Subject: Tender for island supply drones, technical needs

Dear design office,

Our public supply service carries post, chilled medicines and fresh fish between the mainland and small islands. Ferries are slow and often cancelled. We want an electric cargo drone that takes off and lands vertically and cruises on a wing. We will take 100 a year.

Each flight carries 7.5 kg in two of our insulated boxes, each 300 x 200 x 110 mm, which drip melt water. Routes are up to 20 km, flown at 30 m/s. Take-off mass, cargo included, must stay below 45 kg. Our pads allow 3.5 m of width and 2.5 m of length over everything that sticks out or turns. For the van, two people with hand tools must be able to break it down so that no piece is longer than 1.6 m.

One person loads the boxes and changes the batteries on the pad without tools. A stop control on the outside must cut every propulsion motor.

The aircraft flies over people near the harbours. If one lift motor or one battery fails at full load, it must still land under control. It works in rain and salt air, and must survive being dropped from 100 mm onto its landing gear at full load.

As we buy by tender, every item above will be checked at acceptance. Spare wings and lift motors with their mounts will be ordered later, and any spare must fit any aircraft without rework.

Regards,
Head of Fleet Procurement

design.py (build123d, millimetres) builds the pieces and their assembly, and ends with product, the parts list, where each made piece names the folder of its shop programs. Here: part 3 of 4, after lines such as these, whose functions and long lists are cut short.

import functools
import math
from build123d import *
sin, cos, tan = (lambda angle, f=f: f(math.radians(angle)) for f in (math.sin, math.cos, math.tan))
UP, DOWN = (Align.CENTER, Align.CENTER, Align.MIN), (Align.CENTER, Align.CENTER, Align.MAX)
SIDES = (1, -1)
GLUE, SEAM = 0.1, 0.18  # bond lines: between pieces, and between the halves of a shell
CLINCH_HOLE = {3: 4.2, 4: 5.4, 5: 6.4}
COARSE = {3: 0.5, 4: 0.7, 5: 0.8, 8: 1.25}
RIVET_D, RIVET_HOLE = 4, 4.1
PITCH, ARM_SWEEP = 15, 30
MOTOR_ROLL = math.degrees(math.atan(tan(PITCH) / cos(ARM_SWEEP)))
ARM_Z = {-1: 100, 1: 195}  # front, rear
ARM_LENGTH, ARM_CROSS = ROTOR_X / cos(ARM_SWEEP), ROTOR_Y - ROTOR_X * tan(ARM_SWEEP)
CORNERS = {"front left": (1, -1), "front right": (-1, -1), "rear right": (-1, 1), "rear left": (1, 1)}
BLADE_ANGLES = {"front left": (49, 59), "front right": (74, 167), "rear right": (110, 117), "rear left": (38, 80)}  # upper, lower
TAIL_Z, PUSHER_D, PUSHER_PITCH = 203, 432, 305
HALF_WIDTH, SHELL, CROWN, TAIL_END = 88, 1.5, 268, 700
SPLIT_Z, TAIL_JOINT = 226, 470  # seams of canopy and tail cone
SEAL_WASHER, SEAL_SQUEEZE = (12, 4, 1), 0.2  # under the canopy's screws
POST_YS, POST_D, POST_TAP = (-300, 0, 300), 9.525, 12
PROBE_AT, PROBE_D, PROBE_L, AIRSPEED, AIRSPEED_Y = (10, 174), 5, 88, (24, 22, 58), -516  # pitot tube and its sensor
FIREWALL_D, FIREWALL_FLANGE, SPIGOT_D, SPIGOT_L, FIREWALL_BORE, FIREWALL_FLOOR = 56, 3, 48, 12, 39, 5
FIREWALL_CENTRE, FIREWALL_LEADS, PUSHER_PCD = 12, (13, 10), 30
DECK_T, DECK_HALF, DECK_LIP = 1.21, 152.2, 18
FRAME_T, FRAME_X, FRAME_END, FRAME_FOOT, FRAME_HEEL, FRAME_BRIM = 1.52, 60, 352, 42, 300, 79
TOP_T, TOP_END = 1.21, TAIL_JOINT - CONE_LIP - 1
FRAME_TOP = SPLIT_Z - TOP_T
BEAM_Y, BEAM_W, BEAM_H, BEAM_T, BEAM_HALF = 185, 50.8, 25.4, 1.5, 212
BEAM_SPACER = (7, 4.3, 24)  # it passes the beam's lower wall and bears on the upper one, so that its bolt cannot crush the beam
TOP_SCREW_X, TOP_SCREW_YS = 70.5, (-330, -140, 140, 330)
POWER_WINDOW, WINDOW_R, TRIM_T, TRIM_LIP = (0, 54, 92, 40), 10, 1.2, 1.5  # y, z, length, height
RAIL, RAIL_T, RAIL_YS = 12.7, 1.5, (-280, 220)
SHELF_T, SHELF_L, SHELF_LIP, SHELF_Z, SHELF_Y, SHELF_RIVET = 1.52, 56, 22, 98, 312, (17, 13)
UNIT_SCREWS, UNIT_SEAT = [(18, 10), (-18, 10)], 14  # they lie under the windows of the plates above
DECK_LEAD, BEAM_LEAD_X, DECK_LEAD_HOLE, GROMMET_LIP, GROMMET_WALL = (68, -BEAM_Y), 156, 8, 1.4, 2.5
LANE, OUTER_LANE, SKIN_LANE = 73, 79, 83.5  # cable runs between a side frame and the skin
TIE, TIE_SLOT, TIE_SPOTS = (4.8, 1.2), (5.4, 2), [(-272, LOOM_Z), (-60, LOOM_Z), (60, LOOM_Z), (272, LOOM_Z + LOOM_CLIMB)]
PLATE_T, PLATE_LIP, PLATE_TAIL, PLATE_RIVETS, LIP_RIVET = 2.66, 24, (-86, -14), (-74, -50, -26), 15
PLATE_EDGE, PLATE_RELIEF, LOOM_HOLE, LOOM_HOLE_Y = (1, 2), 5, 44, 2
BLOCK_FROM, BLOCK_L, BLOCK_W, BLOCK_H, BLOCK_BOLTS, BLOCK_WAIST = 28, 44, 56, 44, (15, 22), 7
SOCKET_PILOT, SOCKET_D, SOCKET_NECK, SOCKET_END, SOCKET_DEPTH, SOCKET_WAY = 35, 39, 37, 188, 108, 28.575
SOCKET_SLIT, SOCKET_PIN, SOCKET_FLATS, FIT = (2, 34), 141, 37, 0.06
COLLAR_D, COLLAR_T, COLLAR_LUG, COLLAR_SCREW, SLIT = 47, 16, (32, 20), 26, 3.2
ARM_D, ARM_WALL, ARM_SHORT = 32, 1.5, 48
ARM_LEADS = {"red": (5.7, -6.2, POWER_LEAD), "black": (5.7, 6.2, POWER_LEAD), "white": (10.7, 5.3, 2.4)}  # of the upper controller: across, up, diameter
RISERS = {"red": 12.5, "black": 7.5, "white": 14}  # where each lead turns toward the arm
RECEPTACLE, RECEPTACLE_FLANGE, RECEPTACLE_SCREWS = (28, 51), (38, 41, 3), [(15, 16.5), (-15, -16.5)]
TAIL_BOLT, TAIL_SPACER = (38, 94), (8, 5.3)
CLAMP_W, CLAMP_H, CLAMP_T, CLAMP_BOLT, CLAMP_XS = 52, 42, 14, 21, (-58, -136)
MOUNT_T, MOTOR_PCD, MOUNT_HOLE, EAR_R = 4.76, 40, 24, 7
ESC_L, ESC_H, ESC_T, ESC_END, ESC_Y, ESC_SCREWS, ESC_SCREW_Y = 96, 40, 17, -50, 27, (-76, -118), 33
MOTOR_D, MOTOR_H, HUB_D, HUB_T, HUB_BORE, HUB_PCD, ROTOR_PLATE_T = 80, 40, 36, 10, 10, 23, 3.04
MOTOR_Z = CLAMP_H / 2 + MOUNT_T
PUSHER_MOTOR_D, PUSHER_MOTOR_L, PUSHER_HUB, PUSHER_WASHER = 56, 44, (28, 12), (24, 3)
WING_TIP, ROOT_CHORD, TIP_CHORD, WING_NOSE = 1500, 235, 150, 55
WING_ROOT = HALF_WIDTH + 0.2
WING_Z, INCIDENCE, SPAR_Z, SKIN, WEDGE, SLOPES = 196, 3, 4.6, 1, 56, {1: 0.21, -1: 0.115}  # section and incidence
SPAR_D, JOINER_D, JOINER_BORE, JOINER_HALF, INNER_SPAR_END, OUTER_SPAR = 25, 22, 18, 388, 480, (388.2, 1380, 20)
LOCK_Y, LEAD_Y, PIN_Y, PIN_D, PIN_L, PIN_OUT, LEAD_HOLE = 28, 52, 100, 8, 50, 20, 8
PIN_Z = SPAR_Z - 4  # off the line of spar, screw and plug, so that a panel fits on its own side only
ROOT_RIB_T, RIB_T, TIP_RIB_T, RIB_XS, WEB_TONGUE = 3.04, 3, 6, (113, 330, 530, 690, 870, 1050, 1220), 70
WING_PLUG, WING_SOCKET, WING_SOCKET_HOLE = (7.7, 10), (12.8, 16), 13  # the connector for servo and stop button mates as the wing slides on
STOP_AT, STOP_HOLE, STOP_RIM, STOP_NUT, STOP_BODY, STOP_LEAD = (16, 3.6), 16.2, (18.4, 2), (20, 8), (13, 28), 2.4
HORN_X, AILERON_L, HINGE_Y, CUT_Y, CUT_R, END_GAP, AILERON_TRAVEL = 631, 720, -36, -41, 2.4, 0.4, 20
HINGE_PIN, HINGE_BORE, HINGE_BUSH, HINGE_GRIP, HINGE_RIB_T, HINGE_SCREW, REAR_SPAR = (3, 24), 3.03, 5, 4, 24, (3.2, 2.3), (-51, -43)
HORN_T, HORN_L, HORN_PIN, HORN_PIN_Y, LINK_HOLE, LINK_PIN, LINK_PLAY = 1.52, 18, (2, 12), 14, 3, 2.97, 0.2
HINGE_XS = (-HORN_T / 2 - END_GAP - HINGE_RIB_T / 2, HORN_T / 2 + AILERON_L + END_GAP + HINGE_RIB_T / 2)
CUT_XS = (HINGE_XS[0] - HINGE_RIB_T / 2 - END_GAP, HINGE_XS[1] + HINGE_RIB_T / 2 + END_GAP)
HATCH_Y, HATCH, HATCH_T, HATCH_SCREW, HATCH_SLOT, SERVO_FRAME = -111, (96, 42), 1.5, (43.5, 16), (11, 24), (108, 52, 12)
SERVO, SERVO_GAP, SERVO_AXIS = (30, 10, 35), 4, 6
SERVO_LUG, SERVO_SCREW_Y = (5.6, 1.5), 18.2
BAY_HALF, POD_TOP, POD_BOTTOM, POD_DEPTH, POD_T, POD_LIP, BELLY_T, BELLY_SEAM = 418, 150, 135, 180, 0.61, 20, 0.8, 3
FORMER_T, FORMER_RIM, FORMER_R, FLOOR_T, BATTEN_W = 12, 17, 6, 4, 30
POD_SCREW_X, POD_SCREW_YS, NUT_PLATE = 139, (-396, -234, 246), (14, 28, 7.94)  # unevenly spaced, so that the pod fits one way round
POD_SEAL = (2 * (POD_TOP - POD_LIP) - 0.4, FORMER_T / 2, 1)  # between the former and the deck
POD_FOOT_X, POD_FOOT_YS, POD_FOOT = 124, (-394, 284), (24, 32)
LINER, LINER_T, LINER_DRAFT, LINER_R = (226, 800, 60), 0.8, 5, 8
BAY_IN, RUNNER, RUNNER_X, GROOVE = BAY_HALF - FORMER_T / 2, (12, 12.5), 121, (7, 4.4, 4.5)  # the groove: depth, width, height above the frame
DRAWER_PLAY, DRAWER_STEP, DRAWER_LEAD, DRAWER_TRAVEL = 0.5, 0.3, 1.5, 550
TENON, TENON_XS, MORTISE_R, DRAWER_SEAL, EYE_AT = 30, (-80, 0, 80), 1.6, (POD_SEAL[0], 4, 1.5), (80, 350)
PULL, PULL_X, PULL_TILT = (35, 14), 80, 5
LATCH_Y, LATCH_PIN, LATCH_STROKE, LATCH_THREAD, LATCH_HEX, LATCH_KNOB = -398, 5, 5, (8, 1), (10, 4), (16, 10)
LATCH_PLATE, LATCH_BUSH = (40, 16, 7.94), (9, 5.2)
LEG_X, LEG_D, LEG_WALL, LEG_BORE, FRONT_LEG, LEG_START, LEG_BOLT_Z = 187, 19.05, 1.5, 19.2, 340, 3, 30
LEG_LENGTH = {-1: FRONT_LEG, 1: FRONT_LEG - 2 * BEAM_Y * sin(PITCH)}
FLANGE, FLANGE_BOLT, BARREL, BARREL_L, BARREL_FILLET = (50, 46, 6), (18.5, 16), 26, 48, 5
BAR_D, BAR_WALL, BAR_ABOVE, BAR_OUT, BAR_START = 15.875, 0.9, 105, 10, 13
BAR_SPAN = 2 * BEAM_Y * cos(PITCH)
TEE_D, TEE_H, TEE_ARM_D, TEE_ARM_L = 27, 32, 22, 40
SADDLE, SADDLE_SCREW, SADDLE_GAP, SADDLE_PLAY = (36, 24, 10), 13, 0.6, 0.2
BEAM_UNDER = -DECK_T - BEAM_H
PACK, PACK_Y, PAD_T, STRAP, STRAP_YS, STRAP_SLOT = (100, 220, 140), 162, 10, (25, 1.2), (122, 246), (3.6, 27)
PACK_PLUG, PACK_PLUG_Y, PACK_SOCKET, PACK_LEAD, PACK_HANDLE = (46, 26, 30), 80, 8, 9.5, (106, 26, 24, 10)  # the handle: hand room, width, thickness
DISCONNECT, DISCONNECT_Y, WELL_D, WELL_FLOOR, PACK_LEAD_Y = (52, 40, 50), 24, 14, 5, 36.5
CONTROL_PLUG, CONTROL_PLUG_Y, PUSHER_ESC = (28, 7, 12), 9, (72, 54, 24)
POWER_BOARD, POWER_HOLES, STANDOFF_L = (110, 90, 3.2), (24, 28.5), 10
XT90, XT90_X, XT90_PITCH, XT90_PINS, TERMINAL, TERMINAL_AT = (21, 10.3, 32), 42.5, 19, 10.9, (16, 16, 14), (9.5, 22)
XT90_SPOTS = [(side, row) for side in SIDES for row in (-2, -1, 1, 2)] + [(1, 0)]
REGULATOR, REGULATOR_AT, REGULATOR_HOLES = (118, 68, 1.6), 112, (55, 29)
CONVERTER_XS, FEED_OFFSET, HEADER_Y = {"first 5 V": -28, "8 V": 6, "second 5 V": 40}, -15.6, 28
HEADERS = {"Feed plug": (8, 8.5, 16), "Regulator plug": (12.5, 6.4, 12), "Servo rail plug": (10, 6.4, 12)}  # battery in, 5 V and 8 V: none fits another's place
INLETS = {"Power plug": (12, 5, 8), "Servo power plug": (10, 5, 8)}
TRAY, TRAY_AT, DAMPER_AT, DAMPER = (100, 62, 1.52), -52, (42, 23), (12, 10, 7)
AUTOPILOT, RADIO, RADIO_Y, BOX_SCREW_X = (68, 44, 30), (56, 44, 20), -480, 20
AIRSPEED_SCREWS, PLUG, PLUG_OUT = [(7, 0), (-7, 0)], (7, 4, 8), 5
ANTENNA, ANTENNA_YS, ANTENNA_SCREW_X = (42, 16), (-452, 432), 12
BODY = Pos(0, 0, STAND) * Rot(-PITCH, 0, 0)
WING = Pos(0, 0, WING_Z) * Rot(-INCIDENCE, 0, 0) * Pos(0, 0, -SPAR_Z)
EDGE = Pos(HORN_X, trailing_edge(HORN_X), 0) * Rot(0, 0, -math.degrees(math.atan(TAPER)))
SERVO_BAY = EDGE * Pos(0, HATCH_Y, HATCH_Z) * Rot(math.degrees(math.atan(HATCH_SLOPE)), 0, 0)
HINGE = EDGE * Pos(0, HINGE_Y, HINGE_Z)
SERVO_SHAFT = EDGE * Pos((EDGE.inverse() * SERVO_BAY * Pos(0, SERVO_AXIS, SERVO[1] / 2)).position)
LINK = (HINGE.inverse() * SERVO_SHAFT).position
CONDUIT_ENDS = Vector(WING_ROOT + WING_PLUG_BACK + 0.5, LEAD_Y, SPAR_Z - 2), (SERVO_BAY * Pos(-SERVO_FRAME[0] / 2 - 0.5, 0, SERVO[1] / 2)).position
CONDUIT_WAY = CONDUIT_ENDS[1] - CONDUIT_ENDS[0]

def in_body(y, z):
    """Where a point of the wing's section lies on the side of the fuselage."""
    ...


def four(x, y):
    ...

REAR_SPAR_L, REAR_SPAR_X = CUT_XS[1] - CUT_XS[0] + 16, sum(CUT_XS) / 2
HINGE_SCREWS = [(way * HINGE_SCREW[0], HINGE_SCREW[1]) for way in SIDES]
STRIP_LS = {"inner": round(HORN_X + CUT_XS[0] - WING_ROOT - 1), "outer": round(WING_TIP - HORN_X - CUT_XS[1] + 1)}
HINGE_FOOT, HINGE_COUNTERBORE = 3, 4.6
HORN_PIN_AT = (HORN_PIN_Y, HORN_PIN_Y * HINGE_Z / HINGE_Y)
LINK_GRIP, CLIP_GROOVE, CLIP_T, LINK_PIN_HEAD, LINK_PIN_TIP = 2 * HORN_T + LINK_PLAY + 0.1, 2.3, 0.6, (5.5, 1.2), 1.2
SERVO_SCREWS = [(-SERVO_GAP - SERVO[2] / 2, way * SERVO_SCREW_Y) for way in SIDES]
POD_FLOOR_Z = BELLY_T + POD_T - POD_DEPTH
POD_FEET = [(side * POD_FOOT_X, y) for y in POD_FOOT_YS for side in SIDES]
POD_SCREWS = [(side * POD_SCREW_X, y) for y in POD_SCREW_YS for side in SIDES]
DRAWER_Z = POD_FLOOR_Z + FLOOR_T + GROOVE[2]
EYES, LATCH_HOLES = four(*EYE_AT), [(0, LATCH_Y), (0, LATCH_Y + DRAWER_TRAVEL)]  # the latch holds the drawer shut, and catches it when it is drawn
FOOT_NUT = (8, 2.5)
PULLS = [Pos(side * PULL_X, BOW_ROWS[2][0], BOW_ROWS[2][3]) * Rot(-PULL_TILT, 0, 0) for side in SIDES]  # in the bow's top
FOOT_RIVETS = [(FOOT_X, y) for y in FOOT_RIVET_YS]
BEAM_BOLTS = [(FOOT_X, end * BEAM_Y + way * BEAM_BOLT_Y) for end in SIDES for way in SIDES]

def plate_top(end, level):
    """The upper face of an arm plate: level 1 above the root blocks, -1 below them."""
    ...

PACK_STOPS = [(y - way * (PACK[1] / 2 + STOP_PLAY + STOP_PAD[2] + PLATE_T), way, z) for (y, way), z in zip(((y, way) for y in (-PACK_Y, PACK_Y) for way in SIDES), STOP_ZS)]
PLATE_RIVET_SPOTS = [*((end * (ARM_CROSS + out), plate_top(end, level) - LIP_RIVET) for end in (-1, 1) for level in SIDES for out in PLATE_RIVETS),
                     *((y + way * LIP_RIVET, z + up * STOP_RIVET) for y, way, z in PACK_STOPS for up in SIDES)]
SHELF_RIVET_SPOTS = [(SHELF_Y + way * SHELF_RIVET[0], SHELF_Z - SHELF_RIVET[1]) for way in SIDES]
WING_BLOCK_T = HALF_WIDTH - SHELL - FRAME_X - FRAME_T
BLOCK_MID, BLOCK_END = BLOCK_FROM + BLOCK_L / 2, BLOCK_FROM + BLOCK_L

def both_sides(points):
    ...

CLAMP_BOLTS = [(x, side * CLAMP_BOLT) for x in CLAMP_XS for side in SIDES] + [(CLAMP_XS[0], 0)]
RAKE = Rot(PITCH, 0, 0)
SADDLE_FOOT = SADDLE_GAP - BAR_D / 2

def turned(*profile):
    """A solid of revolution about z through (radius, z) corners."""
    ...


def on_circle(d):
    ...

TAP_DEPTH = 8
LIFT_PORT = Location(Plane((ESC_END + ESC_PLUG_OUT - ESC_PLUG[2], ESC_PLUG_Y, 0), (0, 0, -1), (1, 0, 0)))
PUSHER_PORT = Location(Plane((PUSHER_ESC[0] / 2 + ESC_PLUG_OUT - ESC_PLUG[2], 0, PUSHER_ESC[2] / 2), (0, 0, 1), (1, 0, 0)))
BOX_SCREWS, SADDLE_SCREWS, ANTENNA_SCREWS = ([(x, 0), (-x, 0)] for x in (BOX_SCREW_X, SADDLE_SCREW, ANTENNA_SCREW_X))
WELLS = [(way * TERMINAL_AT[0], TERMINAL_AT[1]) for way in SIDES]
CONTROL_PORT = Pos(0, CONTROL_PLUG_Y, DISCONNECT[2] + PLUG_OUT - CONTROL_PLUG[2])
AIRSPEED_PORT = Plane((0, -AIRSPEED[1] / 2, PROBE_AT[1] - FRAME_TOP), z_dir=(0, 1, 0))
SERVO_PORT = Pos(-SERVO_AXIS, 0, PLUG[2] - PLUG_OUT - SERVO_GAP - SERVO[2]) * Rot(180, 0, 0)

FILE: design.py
def make_latch_body():
    """It bears on z = 0, and its thread points up."""
    with BuildPart() as body:
        with BuildSketch():
            RegularPolygon(LATCH_HEX[0] / 2, 6, major_radius=False)
        extrude(amount=-LATCH_HEX[1])
        Cylinder(LATCH_THREAD[0] / 2, POD_T + LATCH_PLATE[2], align=UP)
        Hole(LATCH_PIN / 2 + 0.03)
    return body.part


def make_latch_pin():
    tip, radius, top = DRAWER_Z + FLOOR_T - 0.5 - (BELLY_T - POD_DEPTH), LATCH_KNOB[0] / 2, -LATCH_HEX[1]
    return turned((0, tip), (LATCH_PIN / 2 - 0.5, tip), (LATCH_PIN / 2, tip - 0.5), (LATCH_PIN / 2, top), (radius - 3, top), (radius - 3, top - 4), (radius, top - 6),
                  (radius, top - LATCH_KNOB[1] + 1), (radius - 1, top - LATCH_KNOB[1]), (0, top - LATCH_KNOB[1]))


def make_finger_pull():
    radius, deep, bed = PULL[0] / 2 - GLUE, PULL[1], 0.5  # its rim is bedded in adhesive
    return turned((0, -deep), (radius, -deep), (radius, bed), (radius + 2.5, bed), (radius + 2.5, bed + 1), (radius - 1.2, bed + 1), (radius - 1.2, 1.2 - deep), (0, 1.2 - deep))


POD_STUD = 5


def make_pod_foot():
    radius, high = POD_FOOT[0] / 2, POD_FOOT[1]
    return turned((0, POD_STUD), (2.5, POD_STUD), (2.5, 0), (radius - 2, 0), (radius - 2, -3), (radius - 4, -8), (radius - 4, -14), (radius, -18),
                  (radius, 4 - high), (radius - 4, -high), (0, -high))


def make_stop_button():
    thread, deep = STOP_BODY
    return turned((0, -deep), (7, -deep), (7, -thread), (8, -thread), (8, 0), (9, 0), (9, 1), (8, 2), (6, 2), (6, 1.6), (0, 1.6))


# ---------------------------------------------------------------- standard parts

def screw(d, length, *head):
    """A socket screw with that head, as (radius, z) corners."""
    top, key = head[-1][1], {3: 2.5, 4: 3, 5: 4, 8: 6}[d] - 0.5 * (len(head) > 3) * (1 + (d > 4))
    with BuildPart() as solid:
        add(turned((0, -length), (0.38 * d, -length), (d / 2, 0.12 * d - length), (d / 2, 0), *head, (0, top)))
        with BuildSketch(Plane.XY.offset(top)):
            RegularPolygon(key / 2, 6, major_radius=False)
        extrude(amount=-0.55 * top, mode=Mode.SUBTRACT)
    return solid.part


def cap_screw(d, length):
    radius = {3: 2.75, 4: 3.5, 5: 4.25, 8: 6.5}[d]
    return screw(d, length, (radius, 0), (radius, 0.9 * d), (0.9 * radius, d))


def button_screw(d, length):
    radius, high = 0.95 * d, 0.55 * d
    return screw(d, length, (radius, 0), (radius, 0.15 * high), (0.9 * radius, 0.4 * high), (0.42 * radius, high))


def tapping_screw(d, length):
    radius, high = 0.95 * d, 0.83 * d
    return turned((0, -length), (0.1 * d, -length), (d / 2, 0.8 * d - length), (d / 2, 0), (radius, 0), (radius, 0.58 * high), (0.66 * radius, high), (0, high))


def thumb_screw(d, length, collar):
    rim = [(d, 0), (d, collar), (2 * d, collar)] if collar else [(2 * d, 0)]
    return turned((0, -length), (d / 2, -length), (d / 2, 0), *rim, (2 * d, collar + 0.8 * d), (0, collar + 0.8 * d))


def lock_nut(d):
    flats, high, total = {4: (7, 3.2, 5), 5: (8, 4.7, 6.2), 8: (13, 6.8, 9.2)}[d]
    with BuildPart() as nut:
        with BuildSketch():
            RegularPolygon(flats / 2, 6, major_radius=False)
        extrude(amount=high)
        with Locations((0, 0, high)):
            Cone(0.47 * flats, 0.4 * flats, total - high, align=UP)
        Hole(d / 2)
    return nut.part


def thin_nut():
    with BuildPart() as nut:
        with BuildSketch():
            RegularPolygon(FOOT_NUT[0] / 2, 6, major_radius=False)
        extrude(amount=FOOT_NUT[1])
        Hole(2.5)
    return nut.part


def rivet(grip):
    head = [(RIVET_D / 2, 0), (3.5, 0), (3, 1), (1.8, 2), (0, 2.4)]
    return turned(*((r, -grip - z) for r, z in head[::-1]), *head)


def clinch_nut(d):
    radius, shank = {4: 3.95, 5: 4.35}[d], CLINCH_HOLE[d] / 2
    return turned((d / 2, -0.9), (shank, -0.9), (shank, 0), (radius, 0), (radius, 2), (d / 2, 2))


def dowel(d, length):
    return turned((0, 0), (0.4 * d, 0), (d / 2, 0.1 * d), (d / 2, length - 0.1 * d), (0.4 * d, length), (0, length))


def e_clip():
    with BuildPart() as clip:
        with BuildSketch():
            Circle(3)
            Circle(CLIP_GROOVE / 2, mode=Mode.SUBTRACT)
            Rectangle(6, 0.84 * CLIP_GROOVE, align=(Align.MIN, Align.CENTER), mode=Mode.SUBTRACT)
        extrude(amount=CLIP_T)
    return clip.part


# ---------------------------------------------------------------- where each copy sits, in body axes

PLACES = {}
X, Y, Z = Vector(1, 0, 0), Vector(0, 1, 0), Vector(0, 0, 1)
HANDS = {1: "left", -1: "right"}
ENDS = {-1: "front", 1: "rear"}
HERE = Location()


def place(piece, location, *tags):
    PLACES.setdefault(piece, []).append((location, set(tags)))


def facing(point, way):
    return Location(Plane(point, z_dir=way))


def fasten(piece, frame, points, z, way, *tags):
    """Screws or nuts at points of a frame's plan, with their heads up (1) or down (-1)."""
    for x, y in points:
        place(piece, frame * facing((x, y, z), Z * way), *tags)


def across(location, side, even="x"):
    """A place on the left (1), or its mirror image on the right (-1), for a piece that is symmetric in its own x or y."""
    plane, flip = Plane(location), lambda v: Vector(side * v.X, v.Y, v.Z)
    return Location(Plane(flip(plane.origin), flip(plane.x_dir) * (side if even == "x" else 1), flip(plane.z_dir)))


def arm_frame(side, end):
    return Pos(0, end * ARM_CROSS, ARM_Z[end]) * Rot(0, 0, math.degrees(math.atan2(end * sin(ARM_SWEEP), side * cos(ARM_SWEEP))))


def mount_frame(side, end):
    return arm_frame(side, end) * Pos(ARM_LENGTH, 0, 0) * Rot(side * MOTOR_ROLL, 0, 0)


def plate_frame(end, level):
    return Pos(0, end * ARM_CROSS, plate_top(end, level)) * Rot(0, 0, 90 - 90 * end)


def leg_frame(side, end):
    return Pos(side * LEG_X, end * BEAM_Y, BEAM_UNDER) * RAKE


LEVELS = {1: "upper", -1: "lower"}
ROTORS = {f"{corner} {LEVELS[level]} rotor": (corner, level, level * side * end) for corner, (side, end) in CORNERS.items() for level in SIDES}  # corner, level, sense
PUSHER = Pos(0, TAIL_END + FIREWALL_FLANGE, TAIL_Z) * Rot(-90, 0, 0)
POWER_Z, REGULATOR_Z = STANDOFF_L - DECK_T, STANDOFF_L - PLATE_T
AVIONICS = plate_frame(-1, 1)
TRAY_FRAME = AVIONICS * Pos(0, TRAY_AT, DAMPER[1])
REGULATOR_FRAME = AVIONICS * Pos(0, REGULATOR_AT, REGULATOR_Z)
PILOT = TRAY_FRAME * Pos(0, 0, TRAY[2])
PUSHER_SEAT = Pos(0, SHELF_Y, SHELF_Z)
BOARD_TOP = POWER_Z + POWER_BOARD[2]
FEEDS = {-1: "first 5 V", 1: "second 5 V"}  # the converter that each pack feeds


def disconnect_frame(end):
    """It is turned with its pack, so that plus meets plus."""
    return Pos(0, 0, BOARD_TOP + TERMINAL[2]) * Rot(0, 0, 90 - 90 * end)


def header_frame(converter, offset=0.0):
    return REGULATOR_FRAME * Pos(CONVERTER_XS[converter] + offset, -HEADER_Y, REGULATOR[2])


def side_port(side, y, z):
    return Plane((side * AUTOPILOT[0] / 2, PILOT.position.Y + y, z), Y, X * side)


def front_port(x, z):
    return Plane((x, PILOT.position.Y - AUTOPILOT[1] / 2, z), X, -Y)


def top_port(side):
    return Plane(PILOT.position + Vector(side * 20, -14, AUTOPILOT[2]), X, Z)


def signal_port(corner, level):
    side, end = CORNERS[corner]
    riser = arm_frame(side, end) * Pos(RISERS["white"], level * ARM_LEADS["white"][0], 0)
    return front_port(riser.position.X, 144.5 + 2.5 * level) if end < 0 else side_port(side, 5 * level, 150.5 + 2.5 * level)


# The flight controller's sockets, each facing out
POWER_PORTS = {"first 5 V": front_port(23.5, 160), "8 V": front_port(0, 155), "second 5 V": front_port(-23.5, 160)}
PORTS = {"airspeed": front_port(8, 162), "front antenna": front_port(-8, 162), "rear antenna": top_port(1), "radio": top_port(-1), "pusher": side_port(1, 14, 143),
         **{f"{where} disconnect": side_port(end, -14, 143) for end, where in ENDS.items()},
         **{f"{hand} servo": side_port(side, -14, 160) for side, hand in HANDS.items()},
         **{f"{hand} instrument": side_port(side, 0, 139) for side, hand in HANDS.items()},
         **{name: signal_port(corner, level) for name, (corner, level, _) in ROTORS.items()}}


def lay_out_frame():
    web = FRAME_X + FRAME_T
    for piece in ("Deck", "Left side frame", "Right side frame", "Left fuselage side", "Right fuselage side", "Canopy", "Tail cone", "Tail seal"):
        place(piece, HERE)
    place("Top plate", Pos(0, 0, FRAME_TOP))
    place("Canopy gasket", Pos(0, 0, SPLIT_Z))
    fasten("Deck rivet", HERE, both_sides(FOOT_RIVETS), FRAME_T, 1)
    for side, hand in HANDS.items():
        brim = [(side * TOP_SCREW_X, y) for y in TOP_SCREW_YS]
        fasten("Clinch nut M4", HERE, brim, FRAME_TOP - FRAME_T, -1, f"{hand} frame")
        fasten("Sheet screw", HERE, brim, SPLIT_Z, 1)
        place("Edge trim", Location(Plane((side * FRAME_X, *POWER_WINDOW[:2]), Y, X * side)), hand)
        for y, z in TIE_SPOTS:
            place("Cable tie", across(Pos(FRAME_X, y, z), side, "y"), hand)
        for piece, spots in (("Shelf rivet", SHELF_RIVET_SPOTS), ("Plate rivet", PLATE_RIVET_SPOTS)):
            for y, z in spots:
                place(piece, facing((side * web, y, z), X * side))
        place("Sill rail", Pos(side * (HALF_WIDTH - SHELL - GLUE), sum(RAIL_YS) / 2, 0) * Rot(0, 0, 90 + 90 * side), hand)
        place("Wing block", Pos(side * (web + WING_BLOCK_T / 2), 0, 0), hand)
    place("Shelf", PUSHER_SEAT)
    fasten("Clinch nut M4", PUSHER_SEAT, UNIT_SCREWS, -SHELF_T, -1, "shelf")
    for k, (y, way, z) in enumerate(PACK_STOPS, 1):
        stop = Location(Plane((0, y, z), X, Y * -way))
        place("Pack stop", stop, f"stop {k}")
        place("Stop pad", stop * Pos(0, 0, -PLATE_T) * Rot(180, 0, 0), f"stop {k}")
    posts = [(0, y) for y in POST_YS]
    fasten("Canopy post", HERE, posts, SPLIT_Z, 1)
    fasten("Frame screw", HERE, posts, FRAME_TOP, -1)
    fasten("Sealing washer", HERE, posts, CROWN, 1)
    fasten("Canopy screw", HERE, posts, CROWN + SEAL_WASHER[2] - SEAL_SQUEEZE, 1)


def lay_out_arms():
    for end, where in ENDS.items():
        place(f"{where.title()} upper arm plate", plate_frame(end, 1))
        place("Lower arm plate", plate_frame(end, -1), where)
    for end, level in ((-1, 1), (-1, -1), (1, -1)):
        place("Loom grommet", plate_frame(end, level) * Pos(0, LOOM_HOLE_Y, -PLATE_T), f"{ENDS[end]} {LEVELS[level]}")
    for corner, (side, end) in CORNERS.items():
        root, mount, box = arm_frame(side, end), mount_frame(side, end), ENDS[end]
        block, half = root * Pos(BLOCK_MID, 0, 0), BLOCK_H / 2 + PLATE_T
        place("Root block", block * Rot(90 + 90 * side * end, 0, 0), corner)  # its slit is outboard
        for x, y in four(*BLOCK_BOLTS):
            fasten("Root bolt", block, [(x, y)], half, 1, "clamping" if y * side * end < 0 else box)
        fasten("Clinch nut M5", block, four(*BLOCK_BOLTS), -half, -1, f"{box} lower")
        fasten("Socket bolt", block, [(0, 0)], half, 1)
        for piece in ("Arm receptacle", "Arm plug"):
            place(piece, root, corner)
        for y, z in RECEPTACLE_SCREWS:
            place("Button screw M3", root * facing((BLOCK_FROM - RECEPTACLE_FLANGE[2], y, z), -X), corner)
        place("Lead guide", root * Pos(SOCKET_PIN, 0, 0), corner)
        place("Arm socket", root, corner)
        place("Port seal", root * Rot(0, 90, 0), corner)
        collar = root * Location(Plane((SOCKET_END - COLLAR_T / 2, 0, 0), (0, -side, 0), (-side, 0, 0)))
        place("Socket collar", collar, corner)
        place("Collar screw", collar * facing((COLLAR_SCREW, COLLAR_LUG[1] / 2, 0), Y), corner)
        place("Arm bolt", root * facing((SOCKET_PIN, -side * end * SOCKET_FLATS / 2, 0), Y * (-side * end)))
        place("Lock nut M5", root * facing((SOCKET_PIN, side * end * SOCKET_FLATS / 2, 0), Y * (side * end)), "arms")
        place(f"{HANDS[side].title()} arm", root, corner)
        place("Arm cap", mount * Pos(-ARM_SHORT, 0, 0), corner)
        for x in CLAMP_XS[::-1]:
            place("Motor clamp", mount * Pos(x, 0, 0), corner, "inner" if x == CLAMP_XS[1] else "outer")
        fasten("Clamp bolt", mount, CLAMP_BOLTS, MOTOR_Z, 1, corner)
        fasten("Lock nut M4", mount, CLAMP_BOLTS, -MOTOR_Z, -1, corner)
    for name, (corner, level, sense) in ROTORS.items():
        seat = mount_frame(*CORNERS[corner]) * Rot(90 - 90 * level, 0, 0)
        motor = seat * Pos(0, 0, MOTOR_Z)
        bell = motor * Rot(0, 0, BLADE_ANGLES[corner][level < 0])
        place("Motor plate", seat * Pos(0, 0, CLAMP_H / 2), name)
        place("Lift controller", seat, name)
        place("Controller plug", seat * LIFT_PORT, name)
        fasten("Controller screw", seat, [(x, ESC_SCREW_Y) for x in ESC_SCREWS], MOTOR_Z, 1, name)
        fasten("Motor screw", seat, on_circle(MOTOR_PCD), CLAMP_H / 2, -1, name)
        place("Lift stator", motor, name)
        place("Lift winding", motor, name)
        for z in (2, 24):
            place("Lift bearing", motor * Pos(0, 0, z), name)
        place("Lift bell", bell, name)
        place("Lift magnet ring", bell, name)
        place("Lift rotor CCW" if sense > 0 else "Lift rotor CW", bell * Pos(0, 0, MOTOR_H + HUB_T / 2) * Rot(90 - 90 * level, 0, 0), name)
        place("Rotor plate", bell * Pos(0, 0, MOTOR_H + HUB_T), name)
        fasten("Rotor screw", bell, on_circle(HUB_PCD), MOTOR_H + HUB_T + ROTOR_PLATE_T, 1, name)

def lay_out_tail():
    bolts, half = [(side * TAIL_BOLT[0], ARM_CROSS + TAIL_BOLT[1]) for side in SIDES], BLOCK_H / 2 + PLATE_T
    fasten("Root bolt", HERE, bolts, ARM_Z[1] + half, 1, "tail")
    fasten("Clinch nut M5", HERE, bolts, ARM_Z[1] - half, -1, "rear lower")
    fasten("Tail spacer", HERE, bolts, ARM_Z[1] - BLOCK_H / 2, 1)
    for piece in ("Firewall", "Pusher stator", "Pusher winding", "Pusher bell"):
        place(piece, PUSHER)
    for z in (0, 31):
        place("Pusher bearing", PUSHER * Pos(0, 0, z))
    fasten("Motor screw", PUSHER, on_circle(PUSHER_PCD), -FIREWALL_FLOOR, -1, "pusher")
    for angle in range(0, 360, 90):
        place("Button screw M3", Pos(0, TAIL_END - SPIGOT_L / 2, TAIL_Z) * Rot(0, angle, 0) * Pos(0, 0, FIREWALL_D / 2), "firewall")
    place("Pusher propeller", PUSHER * Pos(0, 0, PUSHER_MOTOR_L + PUSHER_HUB[1] / 2) * Rot(180, 0, 0))
    place("Pusher washer", PUSHER * Pos(0, 0, PUSHER_MOTOR_L + PUSHER_HUB[1]))
    place("Lock nut M8", PUSHER * Pos(0, 0, PUSHER_MOTOR_L + PUSHER_HUB[1] + PUSHER_WASHER[1]))


def lay_out_wing():
    rod_x, rod_tilt = HORN_T + LINK_PLAY, math.degrees(math.atan2(-LINK.Z, -LINK.Y))
    place("Joiner sleeve", WING * facing((SHELL + GLUE - HALF_WIDTH, 0, SPAR_Z), X))
    place("Wing joiner", WING * facing((-JOINER_HALF, 0, SPAR_Z), X))
    place("Stop nut", WING * facing((WING_TIP - TIP_RIB_T, *STOP_AT), X))
    place("Stop button", WING * facing((WING_TIP - STOP_RIM[1], *STOP_AT), X))
    for side, hand in HANDS.items():
        def fit(piece, location, *tags, even="x"):
            place(piece, across(WING * location, side, even), hand, *tags)
        for piece in ("upper skin", "lower skin", "nose tape", "wing core"):
            place(f"{hand.title()} {piece}", WING, hand)
        fit("Root rib", Pos(WING_ROOT + ROOT_RIB_T / 2, 0, 0))
        fit("Clinch nut M5", facing((WING_ROOT + ROOT_RIB_T, LOCK_Y, SPAR_Z), X), even="y")
        fit("Wing plug", facing((WING_ROOT, LEAD_Y, SPAR_Z), X), even="y")
        fit("Wing socket", facing((HALF_WIDTH, LEAD_Y, SPAR_Z), X), even="y")
        fit("Wing screw", facing((FRAME_X, LOCK_Y, SPAR_Z), -X), even="y")
        for number, x in enumerate(RIB_XS, 1):
            fit(f"Wing rib {number}", Pos(x, 0, 0))
        fit("Stop rib" if side > 0 else "Tip rib", Pos(WING_TIP - TIP_RIB_T / 2, 0, 0))
        fit("Tip web", Pos(OUTER_SPAR[1], 0, 0), even="y")
        fit("Inner spar", facing((WING_ROOT, 0, SPAR_Z), X), even="y")
        fit("Outer spar", facing((OUTER_SPAR[0], 0, SPAR_Z), X), even="y")
        fit("Incidence pin", facing((WING_ROOT - PIN_OUT, PIN_Y, PIN_Z), X), even="y")
        fit("Lead conduit", facing(CONDUIT_ENDS[0], CONDUIT_WAY), even="y")
        fit("Rear spar", EDGE * Pos(REAR_SPAR_X, 0, 0))
        for rib, cut, way, tag in zip(HINGE_XS, CUT_XS, (-1, 1), STRIP_LS):
            fit(f"{tag.title()} edge strip", EDGE * Pos(cut + way * STRIP_LS[tag] / 2, 0, 0))
            fit("Hinge rib", EDGE * Pos(rib, 0, 0), tag)
            for piece in ("Hinge pin", "Hinge bush"):
                fit(piece, HINGE * facing((rib - way * (HINGE_RIB_T / 2 - HINGE_GRIP), 0, 0), X * -way), tag, even="y")
            for x, z in HINGE_SCREWS:
                fit("Hinge screw", EDGE * facing((rib + x, REAR_SPAR[1] + HINGE_FOOT, z), Y), even="y")
        fit("Aileron", HINGE * Pos((HORN_T + AILERON_L) / 2, 0, 0))
        fit("Aileron horn", HINGE)
        fit("Horn pin", HINGE * facing((-HORN_T / 2, *HORN_PIN_AT), X), even="y")
        fit("Pushrod", HINGE * Pos(rod_x, 0, -HORN_L) * Rot(rod_tilt, 0, 0))
        for shaft in (HINGE, SERVO_SHAFT):
            pin = shaft * Location(Plane((rod_x + HORN_T / 2, 0, -HORN_L), -Z, X))
            fit("Link pin", pin, even="y")
            fit("Link clip", pin * Pos(0, 0, -LINK_GRIP - CLIP_T - 0.05) * Rot(0, 0, 180), even="y")
        fit("Servo frame", SERVO_BAY)
        fit("Servo hatch", SERVO_BAY * Pos(0, 0, -HATCH_T))
        for x, y in four(*HATCH_SCREW):
            fit("Hatch screw", SERVO_BAY * facing((x, y, -HATCH_T), -Z), even="y")
        servo = SERVO_BAY * Location(Plane((0, SERVO_AXIS, SERVO[1] / 2), Y, X))
        fit("Servo", servo, even="y")
        fit("Servo plug", servo * SERVO_PORT, even="y")
        for x, y in SERVO_SCREWS:
            fit("Servo screw", SERVO_BAY * facing((x, y, (SERVO[1] - SERVO_LUG[1]) / 2), -Z), even="y")
        fit("Servo arm", SERVO_SHAFT * Location(Plane((0, 0, 0), Y, X)))


def lay_out_pod():
    frame_top, bow, latch = POD_FLOOR_Z + FLOOR_T, Pos(0, -BAY_HALF, 0) * Rot(0, 0, 180), Pos(0, LATCH_Y, BELLY_T - POD_DEPTH)
    for side, hand in HANDS.items():
        place("Pod side", Rot(0, 0, 90 - 90 * side), hand)
        place("Belly panel", Pos(0, 0, BELLY_T / 2 - POD_DEPTH) * Rot(0, 90 - 90 * side, 0), hand)
        place("Drawer runner", Rot(0, 0, 90 - 90 * side) * Pos(RUNNER_X, 0, frame_top), hand)
        for y in POD_SCREW_YS:
            place("Nut plate", Pos(side * POD_SCREW_X, y, -DECK_T - POD_T - NUT_PLATE[2]), hand)
    fasten("Pod screw", HERE, POD_SCREWS, 0, 1)
    for piece in ("Pod former", "Stern fairing"):
        place(piece, Pos(0, BAY_HALF, 0))
    place("Pod seal", Pos(0, BAY_HALF - POD_SEAL[1] / 2, -DECK_T - POD_T - GLUE))
    place("Pod frame", Pos(0, 0, POD_FLOOR_Z))
    place("Belly batten", Pos(0, 0, BELLY_T - POD_DEPTH))
    fasten("Pod foot", HERE, POD_FEET, -POD_DEPTH, 1)
    for x, y in POD_FEET:
        place("Foot nut", Pos(x, y, POD_FLOOR_Z))
    place("Latch plate", Pos(0, LATCH_Y, POD_FLOOR_Z))
    for piece in ("Latch body", "Latch pin"):
        place(piece, latch)
    place("Pod floor", Pos(0, 0, DRAWER_Z))
    fasten("Latch bush", HERE, LATCH_HOLES, DRAWER_Z, 1)
    place("Drawer front", Pos(0, -BAY_HALF, 0))
    place("Drawer seal", Pos(0, DRAWER_SEAL[1] / 2 - BAY_HALF, -DECK_T - POD_T - GLUE - DRAWER_STEP))
    place("Bow fairing", bow)
    for pull in PULLS:
        place("Finger pull", bow * pull)
    place("Cargo liner", Pos(0, 0, DRAWER_Z + FLOOR_T))
    fasten("Eye screw", HERE, EYES, DRAWER_Z, -1)
    for x, y in EYES:
        place("Lashing eye", Pos(x, y, DRAWER_Z + FLOOR_T + LINER_T) * Rot(0, 0, 90))


def lay_out_gear():
    for end in ENDS:
        place("Gear beam", Pos(0, end * BEAM_Y, BEAM_UNDER + BEAM_H / 2), ENDS[end])
    fasten("Beam bolt", HERE, both_sides(BEAM_BOLTS), FRAME_T, 1)
    fasten("Beam spacer", HERE, both_sides(BEAM_BOLTS), -DECK_T - BEAM_T, -1)
    fasten("Lock nut M4", HERE, both_sides(BEAM_BOLTS), -DECK_T - BEAM_T - BEAM_SPACER[2], -1, "beams")
    fasten("Grommet", HERE, both_sides([DECK_LEAD]), -(DECK_T + BEAM_T + GROMMET_WALL) / 2, 1)
    fasten("Beam grommet", HERE, both_sides([(BEAM_LEAD_X, DECK_LEAD[1])]), BEAM_UNDER + BEAM_T, -1)
    for corner, (side, end) in CORNERS.items():
        top, down, hand = Pos(side * LEG_X, end * BEAM_Y, BEAM_UNDER), leg_frame(side, end), HANDS[side]
        place("Leg socket", top, corner)
        fasten("Socket screw", top, four(*FLANGE_BOLT), -FLANGE[2], -1)
        fasten("Lock nut M5", top, four(*FLANGE_BOLT), BEAM_H, 1, "sockets")
        place("Beam plug", top * Pos(0, 0, BEAM_H / 2) * Rot(0, 0, 90 - 90 * side))
        place(f"{ENDS[end].title()} leg", down, corner)
        place("Leg bolt", down * facing((side * BARREL / 2, 0, -LEG_BOLT_Z), X * side))
        place("Lock nut M5", down * facing((-side * BARREL / 2, 0, -LEG_BOLT_Z), X * -side), "legs")
        tee = down * Location(Plane((0, 0, BAR_ABOVE - LEG_LENGTH[end]), X * side, Z * (-side * end)))
        place("Leg tee", tee, corner, hand)
        place("Tee bolt", tee * facing((TEE_D / 2 + 0.5, 0, 0), X))
        place("Lock nut M4", tee * facing((-TEE_D / 2 - 0.5, 0, 0), -X), "tees")
        for piece in ("Ball foot", "Foot washer"):
            place(piece, down * Pos(0, 0, -LEG_LENGTH[end]), corner)
    for side, hand in HANDS.items():
        bar = leg_frame(side, -1) * Pos(side * BAR_OUT, BAR_SPAN / 2, BAR_ABOVE - FRONT_LEG)
        place("Leg bar", bar, hand)
        place("Bar saddle", bar, hand)
        place("Radar altimeter" if side > 0 else "Rangefinder", bar * Pos(0, 0, -BAR_D / 2), hand)
        fasten("Saddle screw", bar, SADDLE_SCREWS, SADDLE_FOOT + SADDLE[2], 1, hand)


def lay_out_electrics():
    for frame, z, size, spots, tag in ((HERE, POWER_Z, POWER_BOARD, POWER_HOLES, "power"),
                                       (AVIONICS * Pos(0, REGULATOR_AT, 0), REGULATOR_Z, REGULATOR, REGULATOR_HOLES, "regulator")):
        fasten("Standoff", frame, four(*spots), z - STANDOFF_L, 1, tag)
        fasten("Button screw M3", frame, four(*spots), z + size[2], 1, tag)
    place("Distribution board", Pos(0, 0, POWER_Z))
    fasten("XT90 plug", HERE, [(side * XT90_X, row * XT90_PITCH) for side, row in XT90_SPOTS], BOARD_TOP, 1)
    fasten("Main terminal", HERE, four(*TERMINAL_AT), BOARD_TOP, 1)
    place("Regulator board", REGULATOR_FRAME)
    for converter, port in POWER_PORTS.items():
        header, inlet = ("Servo rail plug", "Servo power plug") if converter == "8 V" else ("Regulator plug", "Power plug")
        place(header, header_frame(converter))
        place(inlet, Location(port.offset(PLUG_OUT - INLETS[inlet][2])))
    place("Pusher controller", PUSHER_SEAT)
    place("Controller plug", PUSHER_SEAT * PUSHER_PORT, "pusher")
    fasten("Shelf screw", PUSHER_SEAT, UNIT_SCREWS, UNIT_SEAT, 1)
    for end, where in ENDS.items():
        switch, turn = disconnect_frame(end), Rot(0, 0, 90 - 90 * end)
        place("Battery disconnect", switch, where)
        place("Control plug", switch * CONTROL_PORT, where)
        fasten("Terminal bolt", switch, WELLS, WELL_FLOOR, 1)
        fasten("Terminal cap", switch, WELLS, DISCONNECT[2], 1, where)
        place("Feed plug", header_frame(FEEDS[end], FEED_OFFSET))
        place("Pack pad", Pos(0, end * PACK_Y, 0), where)
        place("Battery pack", turn * Pos(0, PACK_Y, PAD_T), where)
        place("Pack plug", turn * Pos(0, PACK_PLUG_Y, PAD_T + PACK[2] - PACK_SOCKET), where)
        for y in STRAP_YS:
            place("Pack strap", Pos(0, end * y, 0), where)
    fasten("Damper", AVIONICS * Pos(0, TRAY_AT, 0), four(*DAMPER_AT), 0, 1)
    place("Avionics tray", TRAY_FRAME)
    place("Flight controller", PILOT)
    fasten("Button screw M3", TRAY_FRAME, BOX_SCREWS, 0, -1, "autopilot")
    radio = Pos(0, RADIO_Y, FRAME_TOP) * Rot(0, 180, 0)
    place("Radio", radio)
    fasten("Button screw M3", radio, BOX_SCREWS, -TOP_T, -1, "top plate")
    for y in ANTENNA_YS:
        place("Satellite antenna", Pos(0, y, SPLIT_Z))
        fasten("Button screw M3", Pos(0, y, 0), ANTENNA_SCREWS, FRAME_TOP, -1, "top plate")
    sensor = Pos(PROBE_AT[0], AIRSPEED_Y, FRAME_TOP)
    place("Airspeed sensor", sensor)
    place("Pitot tube", sensor * Location(AIRSPEED_PORT))
    fasten("Button screw M3", sensor, AIRSPEED_SCREWS, TOP_T, 1, "top plate")
    for port in PORTS.values():
        place("Signal plug", Location(port.offset(PLUG_OUT - PLUG[2])))


for lay_out in (lay_out_frame, lay_out_arms, lay_out_tail, lay_out_wing, lay_out_pod, lay_out_gear, lay_out_electrics):
    lay_out()


def copies(piece, solid):
    return [BODY * location * solid for location, _ in PLACES[piece]]


# ---------------------------------------------------------------- what is bought, joined, wired and put together

LIFT_MOTOR = "brushless outrunner motor 8018, 130 rpm/V, 44.4 V 3000 W peak, two sealed ball bearings"
PUSHER_MOTOR = "brushless outrunner motor 4725, 200 rpm/V, 44.4 V 2200 W, two sealed ball bearings"
WING_SERVO = "wing servo 30 x 10 with flat lugs and a socket, steel gears, 8 V, 1 N m, with its arm"
DISCONNECT_UNIT = ("insulated battery disconnect unit 60 V 300 A, 400 A for 10 s: two-way solid-state switch with pre-charge, which closes on a live bus "
                   "only within 1 V, slow fuse 300 A, current sensor, auxiliary outlet fused 5 A, moulded-in 4 AWG leads")
BATTERY = "lithium-ion battery pack 12S5P 44.4 V 22 Ah of 21700 power cells, 225 A, 330 A for 10 s, with protection board (BMS), thermistor and handle"
ARM_CONNECTOR = "keyed blind-mate connector, 4 poles of 80 A and 4 signal poles"
LATCH = "spring-loaded index plunger M8 x 1 with knob, pin 5, stroke 5, stainless"
STOP_SWITCH = "latching stop button 16 mm, flush, with slim body, IP65, two break contacts, 60 V 1 A"


def made(folder, material, finish, **more):
    return {"folder": folder, "material": material, "finish": finish, **more}


def bought(name, finish, grams, **more):
    return {"bought": name, "finish": finish, "grams": grams, **more}


def tapped(points, d, z=0, way=1, depth=TAP_DEPTH):
    return [{"male": False, "d": d, "pitch": COARSE[d], "from": [x, y, z], "to": [x, y, z + way * depth]} for x, y in points]


def stud(d, start, end, pitch=None):
    return [{"male": True, "d": d, "pitch": pitch or COARSE[d], "from": [0, 0, start], "to": [0, 0, end]}]


def found(pieces, *tags):
    """The copies of one piece, or of several, that carry all these tags: (name, place)."""
    return [(f"{piece}-{k}", location) for piece in ([pieces] if isinstance(pieces, str) else pieces)
            for k, (location, own) in enumerate(PLACES[piece], 1) if own >= set(tags)]


def named(pieces, *tags):
    return [name for name, _ in found(pieces, *tags)]


def one(piece, *tags):
    return named(piece, *tags)[0]


def point(location, at=(0, 0, 0)):
    return [round(v, 4) for v in (BODY * location * Pos(at)).position]


def direction(location, way):
    return [round(v, 6) for v in (BODY * location * Pos(way)).position - (BODY * location).position]


def joins():
    # Every metal-thread screw without a lock nut or a locking patch is set with medium threadlocker, which is not listed
    out = []

    def join(how, these, those):
        out.extend([a, b, how] for a in these for b in those)

    for hand in HANDS.values():
        own = lambda *pieces: named(pieces, hand)
        frame, shell = [f"{hand.title()} side frame-1"], [f"{hand.title()} fuselage side-1"]
        skins, ribs = own(f"{hand.title()} upper skin", f"{hand.title()} lower skin"), own(*(f"Wing rib {k}" for k in range(1, len(RIB_XS) + 1)))
        join("press", named("Clinch nut M4", f"{hand} frame"), frame)
        join("snap", own("Edge trim"), frame)
        join("tie", own("Cable tie"), frame)
        join("glue", own("Wing block"), frame + shell + ["Joiner sleeve-1"])
        join("glue", own("Sill rail"), shell + ["Deck-1"])
        join("glue", shell, ["Deck-1"] + own("Wing socket"))
        join("glue", skins, ribs + own("Root rib", "Tip rib", "Stop rib", "Tip web", "Rear spar", "Inner edge strip", "Outer edge strip", f"{hand.title()} nose tape", f"{hand.title()} wing core"))
        join("glue", skins[:1] + own("Servo frame"), skins[1:])
        join("glue", own("Inner spar"), ribs[:2] + own("Root rib", "Outer spar"))
        join("glue", own("Outer spar"), ribs[2:] + own("Tip web"))
        join("glue", own("Incidence pin"), ribs[:1] + own("Root rib"))
        join("press", own("Clinch nut M5"), own("Root rib"))
        join("glue", own("Wing plug"), own("Root rib"))
        join("glue", own("Lead conduit"), ribs[:3])
        join("glue", own("Hinge pin", "Horn pin", "Aileron horn"), own("Aileron"))
        join("press", own("Servo plug"), own("Servo"))  # like all plugs, put in by hand and latched
        join("glue", own("Pod side"), own("Nut plate", "Belly panel") + named(["Pod former", "Pod frame"]))
        join("glue", own("Belly panel"), ["Belly batten-1"])
        join("glue", own("Leg tee"), own("Leg bar"))
        join("clamp", own("Bar saddle"), own("Leg bar"))
    for end, where in ENDS.items():
        join("press", named("Clinch nut M5", f"{where} upper"), [f"{where.title()} upper arm plate-1"])
        join("press", named("Clinch nut M5", f"{where} lower"), named("Lower arm plate", where))
        join("press", named(["Control plug", "Terminal cap"], where), named("Battery disconnect", where))
        join("glue", named("Pack pad", where), ["Deck-1"])
        join("tie", named("Pack strap", where), named("Battery pack", where) + ["Deck-1"])  # closed by hook and loop
        join("press", named("Pack plug", where), named("Battery pack", where))
    for corner, (side, end) in CORNERS.items():
        tube = named(f"{HANDS[side].title()} arm", corner)
        join("clamp", named(["Socket collar", "Root block"], corner), named("Arm socket", corner))
        join("glue", named("Port seal", corner), named("Arm socket", corner))
        join("clamp", named("Motor clamp", corner), tube)
        join("glue", named(["Arm cap", "Lead guide", "Arm plug"], corner), tube)
        join("press", named("Ball foot", corner), named(f"{ENDS[end].title()} leg", corner))
    for name in ROTORS:
        join("press", named("Controller plug", name), named("Lift controller", name))
    for piece, seat in (("Stop pad", "Pack stop"), ("Hinge bush", "Hinge rib")):
        for this, that in zip(named(piece), named(seat)):
            join("glue", [this], [that])
    for ring, plate in zip(named("Loom grommet"), named(["Front upper arm plate", "Lower arm plate"])):
        join("snap", [ring], [plate])
    join("press", named("Controller plug", "pusher"), ["Pusher controller-1"])
    join("press", named("Clinch nut M4", "shelf"), ["Shelf-1"])
    join("press", named("Standoff", "power"), ["Deck-1"])
    join("press", named("Standoff", "regulator"), ["Front upper arm plate-1"])
    join("solder", named(["XT90 plug", "Main terminal"]), ["Distribution board-1"])
    join("solder", named(list(HEADERS)), ["Regulator board-1"])
    join("snap", named("Grommet"), ["Deck-1"])
    join("snap", named("Beam grommet"), named("Gear beam", "front"))
    join("snap", named("Damper"), ["Front upper arm plate-1", "Avionics tray-1"])
    join("glue", ["Canopy gasket-1"], ["Top plate-1"])
    join("glue", ["Stop nut-1"], ["Stop rib-1"])
    join("glue", named(["Tail seal", "Tail spacer"]), ["Tail cone-1"])
    join("glue", ["Left fuselage side-1"], ["Right fuselage side-1"])
    join("press", named(["Signal plug", *INLETS]), ["Flight controller-1"])
    join("glue", named(["Pod seal", "Stern fairing"]), ["Pod former-1"])
    join("glue", named(["Belly batten", "Drawer runner"]), ["Pod frame-1"])
    join("glue", ["Latch plate-1"], ["Belly batten-1"])
    join("glue", named(["Cargo liner", "Latch bush", "Drawer front"]), ["Pod floor-1"])
    join("glue", named(["Drawer seal", "Bow fairing"]), ["Drawer front-1"])
    join("glue", named("Finger pull"), ["Bow fairing-1"])
    return out


def order():
    def put(names, way=None, travel=40, frame=HERE, **more):
        names = [names] if isinstance(names, str) else names
        return [{"put": names, **({"from": direction(frame, way), "travel": travel} if way else {}), **more}]

    def fit(pieces, *tags, way=Z, travel=20):
        """Each copy comes along an axis of its own; those that come the same way are one step."""
        steps = {}
        for name, location in found(pieces, *tags):
            steps.setdefault(tuple(round(v, 4) + 0.0 for v in direction(location, way)), []).append(name)
        return [{"put": names, "from": list(way), "travel": travel} for way, names in steps.items()]

    def group(name, steps, way, travel, frame=HERE):
        return [{"group": name, "steps": steps}, *put("@" + name, way, travel, frame)]

    def arm_box(end):
        where = ENDS[end]
        steps = put(named("Lower arm plate", where)) + fit("Clinch nut M5", f"{where} lower", travel=6) + fit("Loom grommet", f"{where} lower", travel=8)
        for corner in (corner for corner in CORNERS if where in corner):
            block = put(named("Root block", corner)) + fit("Arm receptacle", corner, way=-X, travel=60) + fit("Button screw M3", corner)
            steps += group(f"{corner} block", block, Z, 20)
        upper = put(f"{where.title()} upper arm plate-1") + (fit("Standoff", "regulator") + fit("Loom grommet", "front upper", travel=8)) * (end < 0)
        steps += group(f"{where} upper plate", upper, Z, 60) if end < 0 else put("Rear upper arm plate-1", Z, 60)
        return group(f"{where} arm box", steps + fit("Root bolt", where, travel=60), Z, 200)

    def power_unit(name):
        seat = found("Motor plate", name)[0][1]
        motor = named(["Lift stator", "Lift winding", "Lift bearing", "Lift bell", "Lift magnet ring"], name)
        steps = put(named("Motor plate", name)) + put(motor, Z, 20, seat) + fit("Motor screw", name) + fit("Lift controller", name, way=-Z) + fit("Controller screw", name)
        steps += fit("Controller plug", name, travel=8)
        return group(name.replace("rotor", "power unit"), steps, Z, 60, seat)

    def wing_panel(side):
        hand, out = HANDS[side], X * side
        slide = lambda piece, travel: put(named(piece, hand), out, travel)
        ribs = [slide(f"Wing rib {k}", 20 - x + (INNER_SPAR_END if x < INNER_SPAR_END else OUTER_SPAR[1]))[0] for k, x in enumerate(RIB_XS, 1)]
        spar = put(named("Inner spar", hand)) + ribs[:2] + slide("Outer spar", 110) + ribs[2:] + slide("Tip web", 90) + fit("Lead conduit", hand, way=-Z, travel=480)
        spar += group(f"{hand} root rib", put(named("Root rib", hand)) + fit("Clinch nut M5", hand, travel=6) + fit("Wing plug", hand), -out, 20)
        spar += put(named("Incidence pin", hand), -out, 60)
        hinge = across(WING * HINGE, side)
        aileron = put(named("Aileron", hand)) + fit(["Hinge pin", "Horn pin"], hand, way=-Z, travel=30) + put(named("Aileron horn", hand), -out, 20, hinge)
        for which, way in zip(STRIP_LS, (-out, out)):
            aileron += group(f"{hand} {which} hinge", put(named("Hinge rib", hand, which)) + fit("Hinge bush", hand, which, travel=6), way, 20, hinge)
        steps = put(f"{hand.title()} lower skin-1") + fit(f"{hand.title()} nose tape") + group(f"{hand} spar", spar, Z, 50, WING)
        for piece in ("Tip rib", "Rear spar", "Inner edge strip", "Outer edge strip", "Servo frame"):
            steps += fit(piece, hand)
        steps += group("left tip", put("Stop rib-1") + fit("Stop nut", way=-Z), Z, 20, WING) * (side > 0)
        steps += put(f"{hand.title()} upper skin-1", Z, 50, WING) + put(f"{hand.title()} wing core-1", in_place="poured")
        steps += fit("Stop button", travel=40) * (side > 0)
        steps += group(f"{hand} aileron", aileron, Y, 60, hinge) + fit("Hinge screw", hand, travel=40)
        servo = put(named(["Servo", "Servo arm"], hand)) + fit("Servo plug", hand, travel=8)
        steps += group(f"{hand} servo", servo, -Z, 40, across(WING * SERVO_BAY, side)) + fit("Servo screw", hand)
        steps += fit("Servo hatch", hand, way=-Z, travel=40) + fit("Hatch screw", hand)
        steps += put(named("Pushrod", hand), -Z, 30, WING) + fit("Link pin", hand, travel=10) + fit("Link clip", hand, way=-X, travel=8)
        return group(f"{hand} wing", steps, out, 330) + fit("Wing screw", hand, travel=40)

    steps = put("Deck-1") + fit("Standoff", "power") + fit("Pack pad")
    for hand in HANDS.values():
        frame = put(f"{hand.title()} side frame-1") + fit("Clinch nut M4", f"{hand} frame", travel=6) + fit("Edge trim", hand, travel=8)
        steps += group(f"{hand} frame", frame, Z, 40)
    steps += fit("Deck rivet", travel=8) + fit("Gear beam", way=-Z) + fit("Beam bolt", travel=40) + fit("Beam spacer", travel=35) + fit("Lock nut M4", "beams")
    steps += fit("Grommet", travel=8) + fit("Beam grommet", travel=8) + fit("Beam plug", way=X, travel=60)
    steps += group("shelf", put("Shelf-1") + fit("Clinch nut M4", "shelf", travel=6), Z, 170) + fit("Shelf rivet", travel=8) + arm_box(-1) + arm_box(1)
    for k in range(1, len(PACK_STOPS) + 1):
        steps += group(f"stop {k}", put(named("Pack stop", f"stop {k}")) + fit("Stop pad", f"stop {k}"), Z, 180)
    steps += fit("Plate rivet", travel=8) + fit("Pusher controller", way=-Y, travel=70) + fit("Shelf screw", travel=130) + fit("Controller plug", "pusher", travel=8)
    steps += group("distribution", put("Distribution board-1") + fit(["XT90 plug", "Main terminal"]), Z, 240) + fit("Button screw M3", "power")
    steps += fit("Battery disconnect", travel=210) + fit("Terminal bolt", travel=60) + fit(["Terminal cap", "Control plug"]) + put(named("Cable tie"), in_place="tied")
    steps += group("regulators", put("Regulator board-1") + fit(list(HEADERS)), Z, 40) + fit("Button screw M3", "regulator") + fit("Damper")
    pilot = put("Avionics tray-1") + fit("Flight controller") + fit("Button screw M3", "autopilot") + fit(["Signal plug", *INLETS], travel=8)
    steps += group("autopilot", pilot, Z, 110)
    motor = put("Firewall-1") + put(named(["Pusher stator", "Pusher winding", "Pusher bearing", "Pusher bell"]), Y) + fit("Motor screw", "pusher", travel=30)
    tail = put("Tail cone-1") + fit("Tail spacer", travel=46) + put("Tail seal-1", -Y, 30) + group("pusher drive", motor, Y, 40) + fit("Button screw M3", "firewall")
    steps += group("tail", tail, Y, 60) + fit("Root bolt", "tail", travel=60)
    steps += put("Joiner sleeve-1", X, 190) + fit("Sill rail", way=-X, travel=30)
    for side, hand in HANDS.items():
        steps += put(named("Wing block", hand), X * side)
    top = put("Top plate-1") + fit("Canopy post") + fit("Frame screw")
    top += fit("Satellite antenna") + fit("Radio") + fit("Airspeed sensor", way=-Z) + fit("Button screw M3", "top plate")
    steps += group("top plate", top, Z, 40) + fit("Sheet screw")
    steps += put("Left fuselage side-1", X, 110) + put("Right fuselage side-1", -X, 110) + fit("Wing socket") + fit("Pitot tube", way=-Z, travel=95) + fit("Canopy gasket")
    pod = put("Pod frame-1") + fit("Belly batten", way=-Z) + fit(["Latch plate", "Drawer runner"]) + fit("Foot nut", way=-Z)
    for side, hand in HANDS.items():
        pod += group(f"{hand} pod side", put(named("Pod side", hand)) + fit("Nut plate", hand, way=-Z), X * side, 40)
    pod += put(named("Belly panel"), -Z) + fit("Pod foot", way=-Z) + put("Pod former-1", Y) + put("Stern fairing-1", Y) + fit("Pod seal")
    steps += group("pod", pod, -Z, 60) + fit("Pod screw")
    steps += fit("Leg socket", way=-Z, travel=30) + fit("Socket screw", travel=45) + fit("Lock nut M5", "sockets")
    steps += fit(["Front leg", "Rear leg"], way=-Z, travel=60) + fit("Leg bolt", travel=40) + fit("Lock nut M5", "legs", travel=12)
    for side, hand in HANDS.items():
        bar = put(named("Leg bar", hand)) + fit("Leg tee", hand, way=-Y, travel=40) + fit("Radar altimeter" if side > 0 else "Rangefinder", way=-Z)
        bar += fit("Bar saddle", hand) + fit("Saddle screw", hand)
        steps += group(f"{hand} leg bar", bar, -Z, 140, RAKE)
    steps += fit("Tee bolt", travel=40) + fit("Lock nut M4", "tees")
    for corner in CORNERS:
        steps += group(f"{corner} foot", put(named("Ball foot", corner)) + fit("Foot washer", corner), -Z, 20, RAKE)
    for corner in CORNERS:
        steps += group(f"{corner} socket", put(named("Arm socket", corner)) + fit("Port seal", corner, way=-Z, travel=100), X, 110, arm_frame(*CORNERS[corner]))
    steps += fit("Socket bolt", travel=140) + fit("Root bolt", "clamping", travel=170)
    for corner, (side, end) in CORNERS.items():
        root, tube = arm_frame(side, end), named(f"{HANDS[side].title()} arm", corner)
        whole = put(tube) + fit("Lead guide", corner, way=-X, travel=80) + fit("Arm plug", corner, way=-X, travel=30)
        whole += fit("Motor clamp", corner, "inner", way=X, travel=110) + fit("Motor clamp", corner, "outer", way=X, travel=30) + fit("Arm cap", corner, way=X)
        whole += [step for which in LEVELS.values() for step in power_unit(f"{corner} {which} rotor")] + fit("Clamp bolt", corner, travel=60) + fit("Lock nut M4", corner)
        steps += put(named("Socket collar", corner), X, 30, root) + group(f"{corner} arm", whole, X, 130, root) + fit("Collar screw", corner, travel=25)
    steps += fit("Arm bolt", travel=60) + fit("Lock nut M5", "arms") + put("Wing joiner-1", X, 500) + wing_panel(1) + wing_panel(-1)
    drawer = put("Pod floor-1") + fit("Latch bush") + fit("Cargo liner") + fit("Lashing eye") + fit("Eye screw") + put("Drawer front-1", -Y) + fit("Drawer seal")
    drawer += put("Bow fairing-1", -Y) + fit("Finger pull")
    steps += group("drawer", drawer, -Y, 2 * BAY_HALF + 10) + put(named(["Latch body", "Latch pin"]), -Z, 20)
    steps += fit("Battery pack", travel=240) + put(named("Pack strap"), in_place="threaded") + fit("Pack plug", travel=90)
    for name, (corner, level, sense) in ROTORS.items():
        steps += fit(["Lift rotor CCW", "Lift rotor CW"], name, way=Z * level) + fit("Rotor plate", name) + fit("Rotor screw", name, travel=25)
    steps += put("Pusher propeller-1", Y) + fit("Pusher washer") + fit("Lock nut M8")
    return steps + fit("Canopy", travel=50) + fit("Sealing washer") + fit("Canopy screw")


def lead(d, colour, *corners):
    """A cable along straight runs between corners, bent to a radius of a little over three diameters."""
    corners = [Vector(c) for c in corners]
    ways = [(b - a).normalized() for a, b in zip(corners, corners[1:])]
    stations = [(corners[0], ways[0])]
    for corner, before, after in zip(corners[1:], ways, ways[1:]):
        reach = max(3.1 * d * tan(before.get_angle(after) / 2), d)
        stations += [(corner - before * reach, before), (corner + after * reach, after)]
    stations.append((corners[-1], ways[-1]))
    stations = [b for a, b in zip([None, *stations], stations) if not a or (b[0] - a[0]).length > 0.5]
    return {"d": d, "finish": f"{colour} rubber", "through": [["airframe", point(HERE, p), direction(HERE, way)] for p, way in stations]}


POLES = ((1, "red"), (-1, "black"))
PLUG_TOP = BOARD_TOP + XT90[2]


def at(frame, *p):
    return (frame * Pos(*p)).position


def plug(name):
    return (PORTS | POWER_PORTS)[name].offset(PLUG_OUT).origin


def supply_leads(end):
    """A pack to its disconnect; that one's stop loop, its current sensor, and its unswitched feed to the regulator board."""
    switch, pack_z, sensor = disconnect_frame(end), PAD_T + PACK[2] + 13, plug(f"{ENDS[end]} disconnect")
    control = lambda x: at(switch * CONTROL_PORT, x, 0, CONTROL_PLUG[2])
    for way, colour in POLES:
        start = at(switch, way * TERMINAL_AT[0], PACK_LEAD_Y, DISCONNECT[2])
        yield lead(PACK_LEAD, colour, start, (start.X, start.Y, pack_z), (start.X, end * (PACK_PLUG_Y - PACK_PLUG[1] / 2), pack_z))
        start, off, (y, z) = control(2 * way), end * (way - 2), in_body(LEAD_Y, SPAR_Z)  # to the left wing's socket
        low = 134.5 - 1.5 * off
        yield lead(1.4, colour, start, (start.X, start.Y, low), (SKIN_LANE, start.Y, low), (SKIN_LANE, y + off, low),
                   (SKIN_LANE, y + off, z - math.sqrt((WING_SOCKET[0] / 2) ** 2 - off ** 2)))
        start, z, high = control(2 * way - 10), 125 + 2 * way, 172 + 2 * way
        feed, lane = at(header_frame(FEEDS[end], FEED_OFFSET), 2 * way, 0, HEADERS["Feed plug"][2]), -end * SKIN_LANE
        yield lead(2, colour, start, (start.X, start.Y, z), (lane, start.Y, z), (lane, -60, z), (lane, -240, high), (-end * OUTER_LANE, -400, high),
                   (feed.X, -400, high), (feed.X, feed.Y, high), feed)
    start, lane = control(10), end * OUTER_LANE
    yield lead(2.4, "white", start, (start.X, start.Y, 118), (lane, start.Y, 118), (lane, sensor.Y, 118), (lane, sensor.Y, sensor.Z), sensor)


def rail_leads():
    for converter in CONVERTER_XS:
        for way, colour in POLES:
            start, end = at(header_frame(converter), 2 * way, 0, HEADERS["Regulator plug"][2]), plug(converter) - X * (2 * way)
            yield lead(2, colour, start, (start.X, start.Y, end.Z), (end.X, end.Y - 40, end.Z), end)
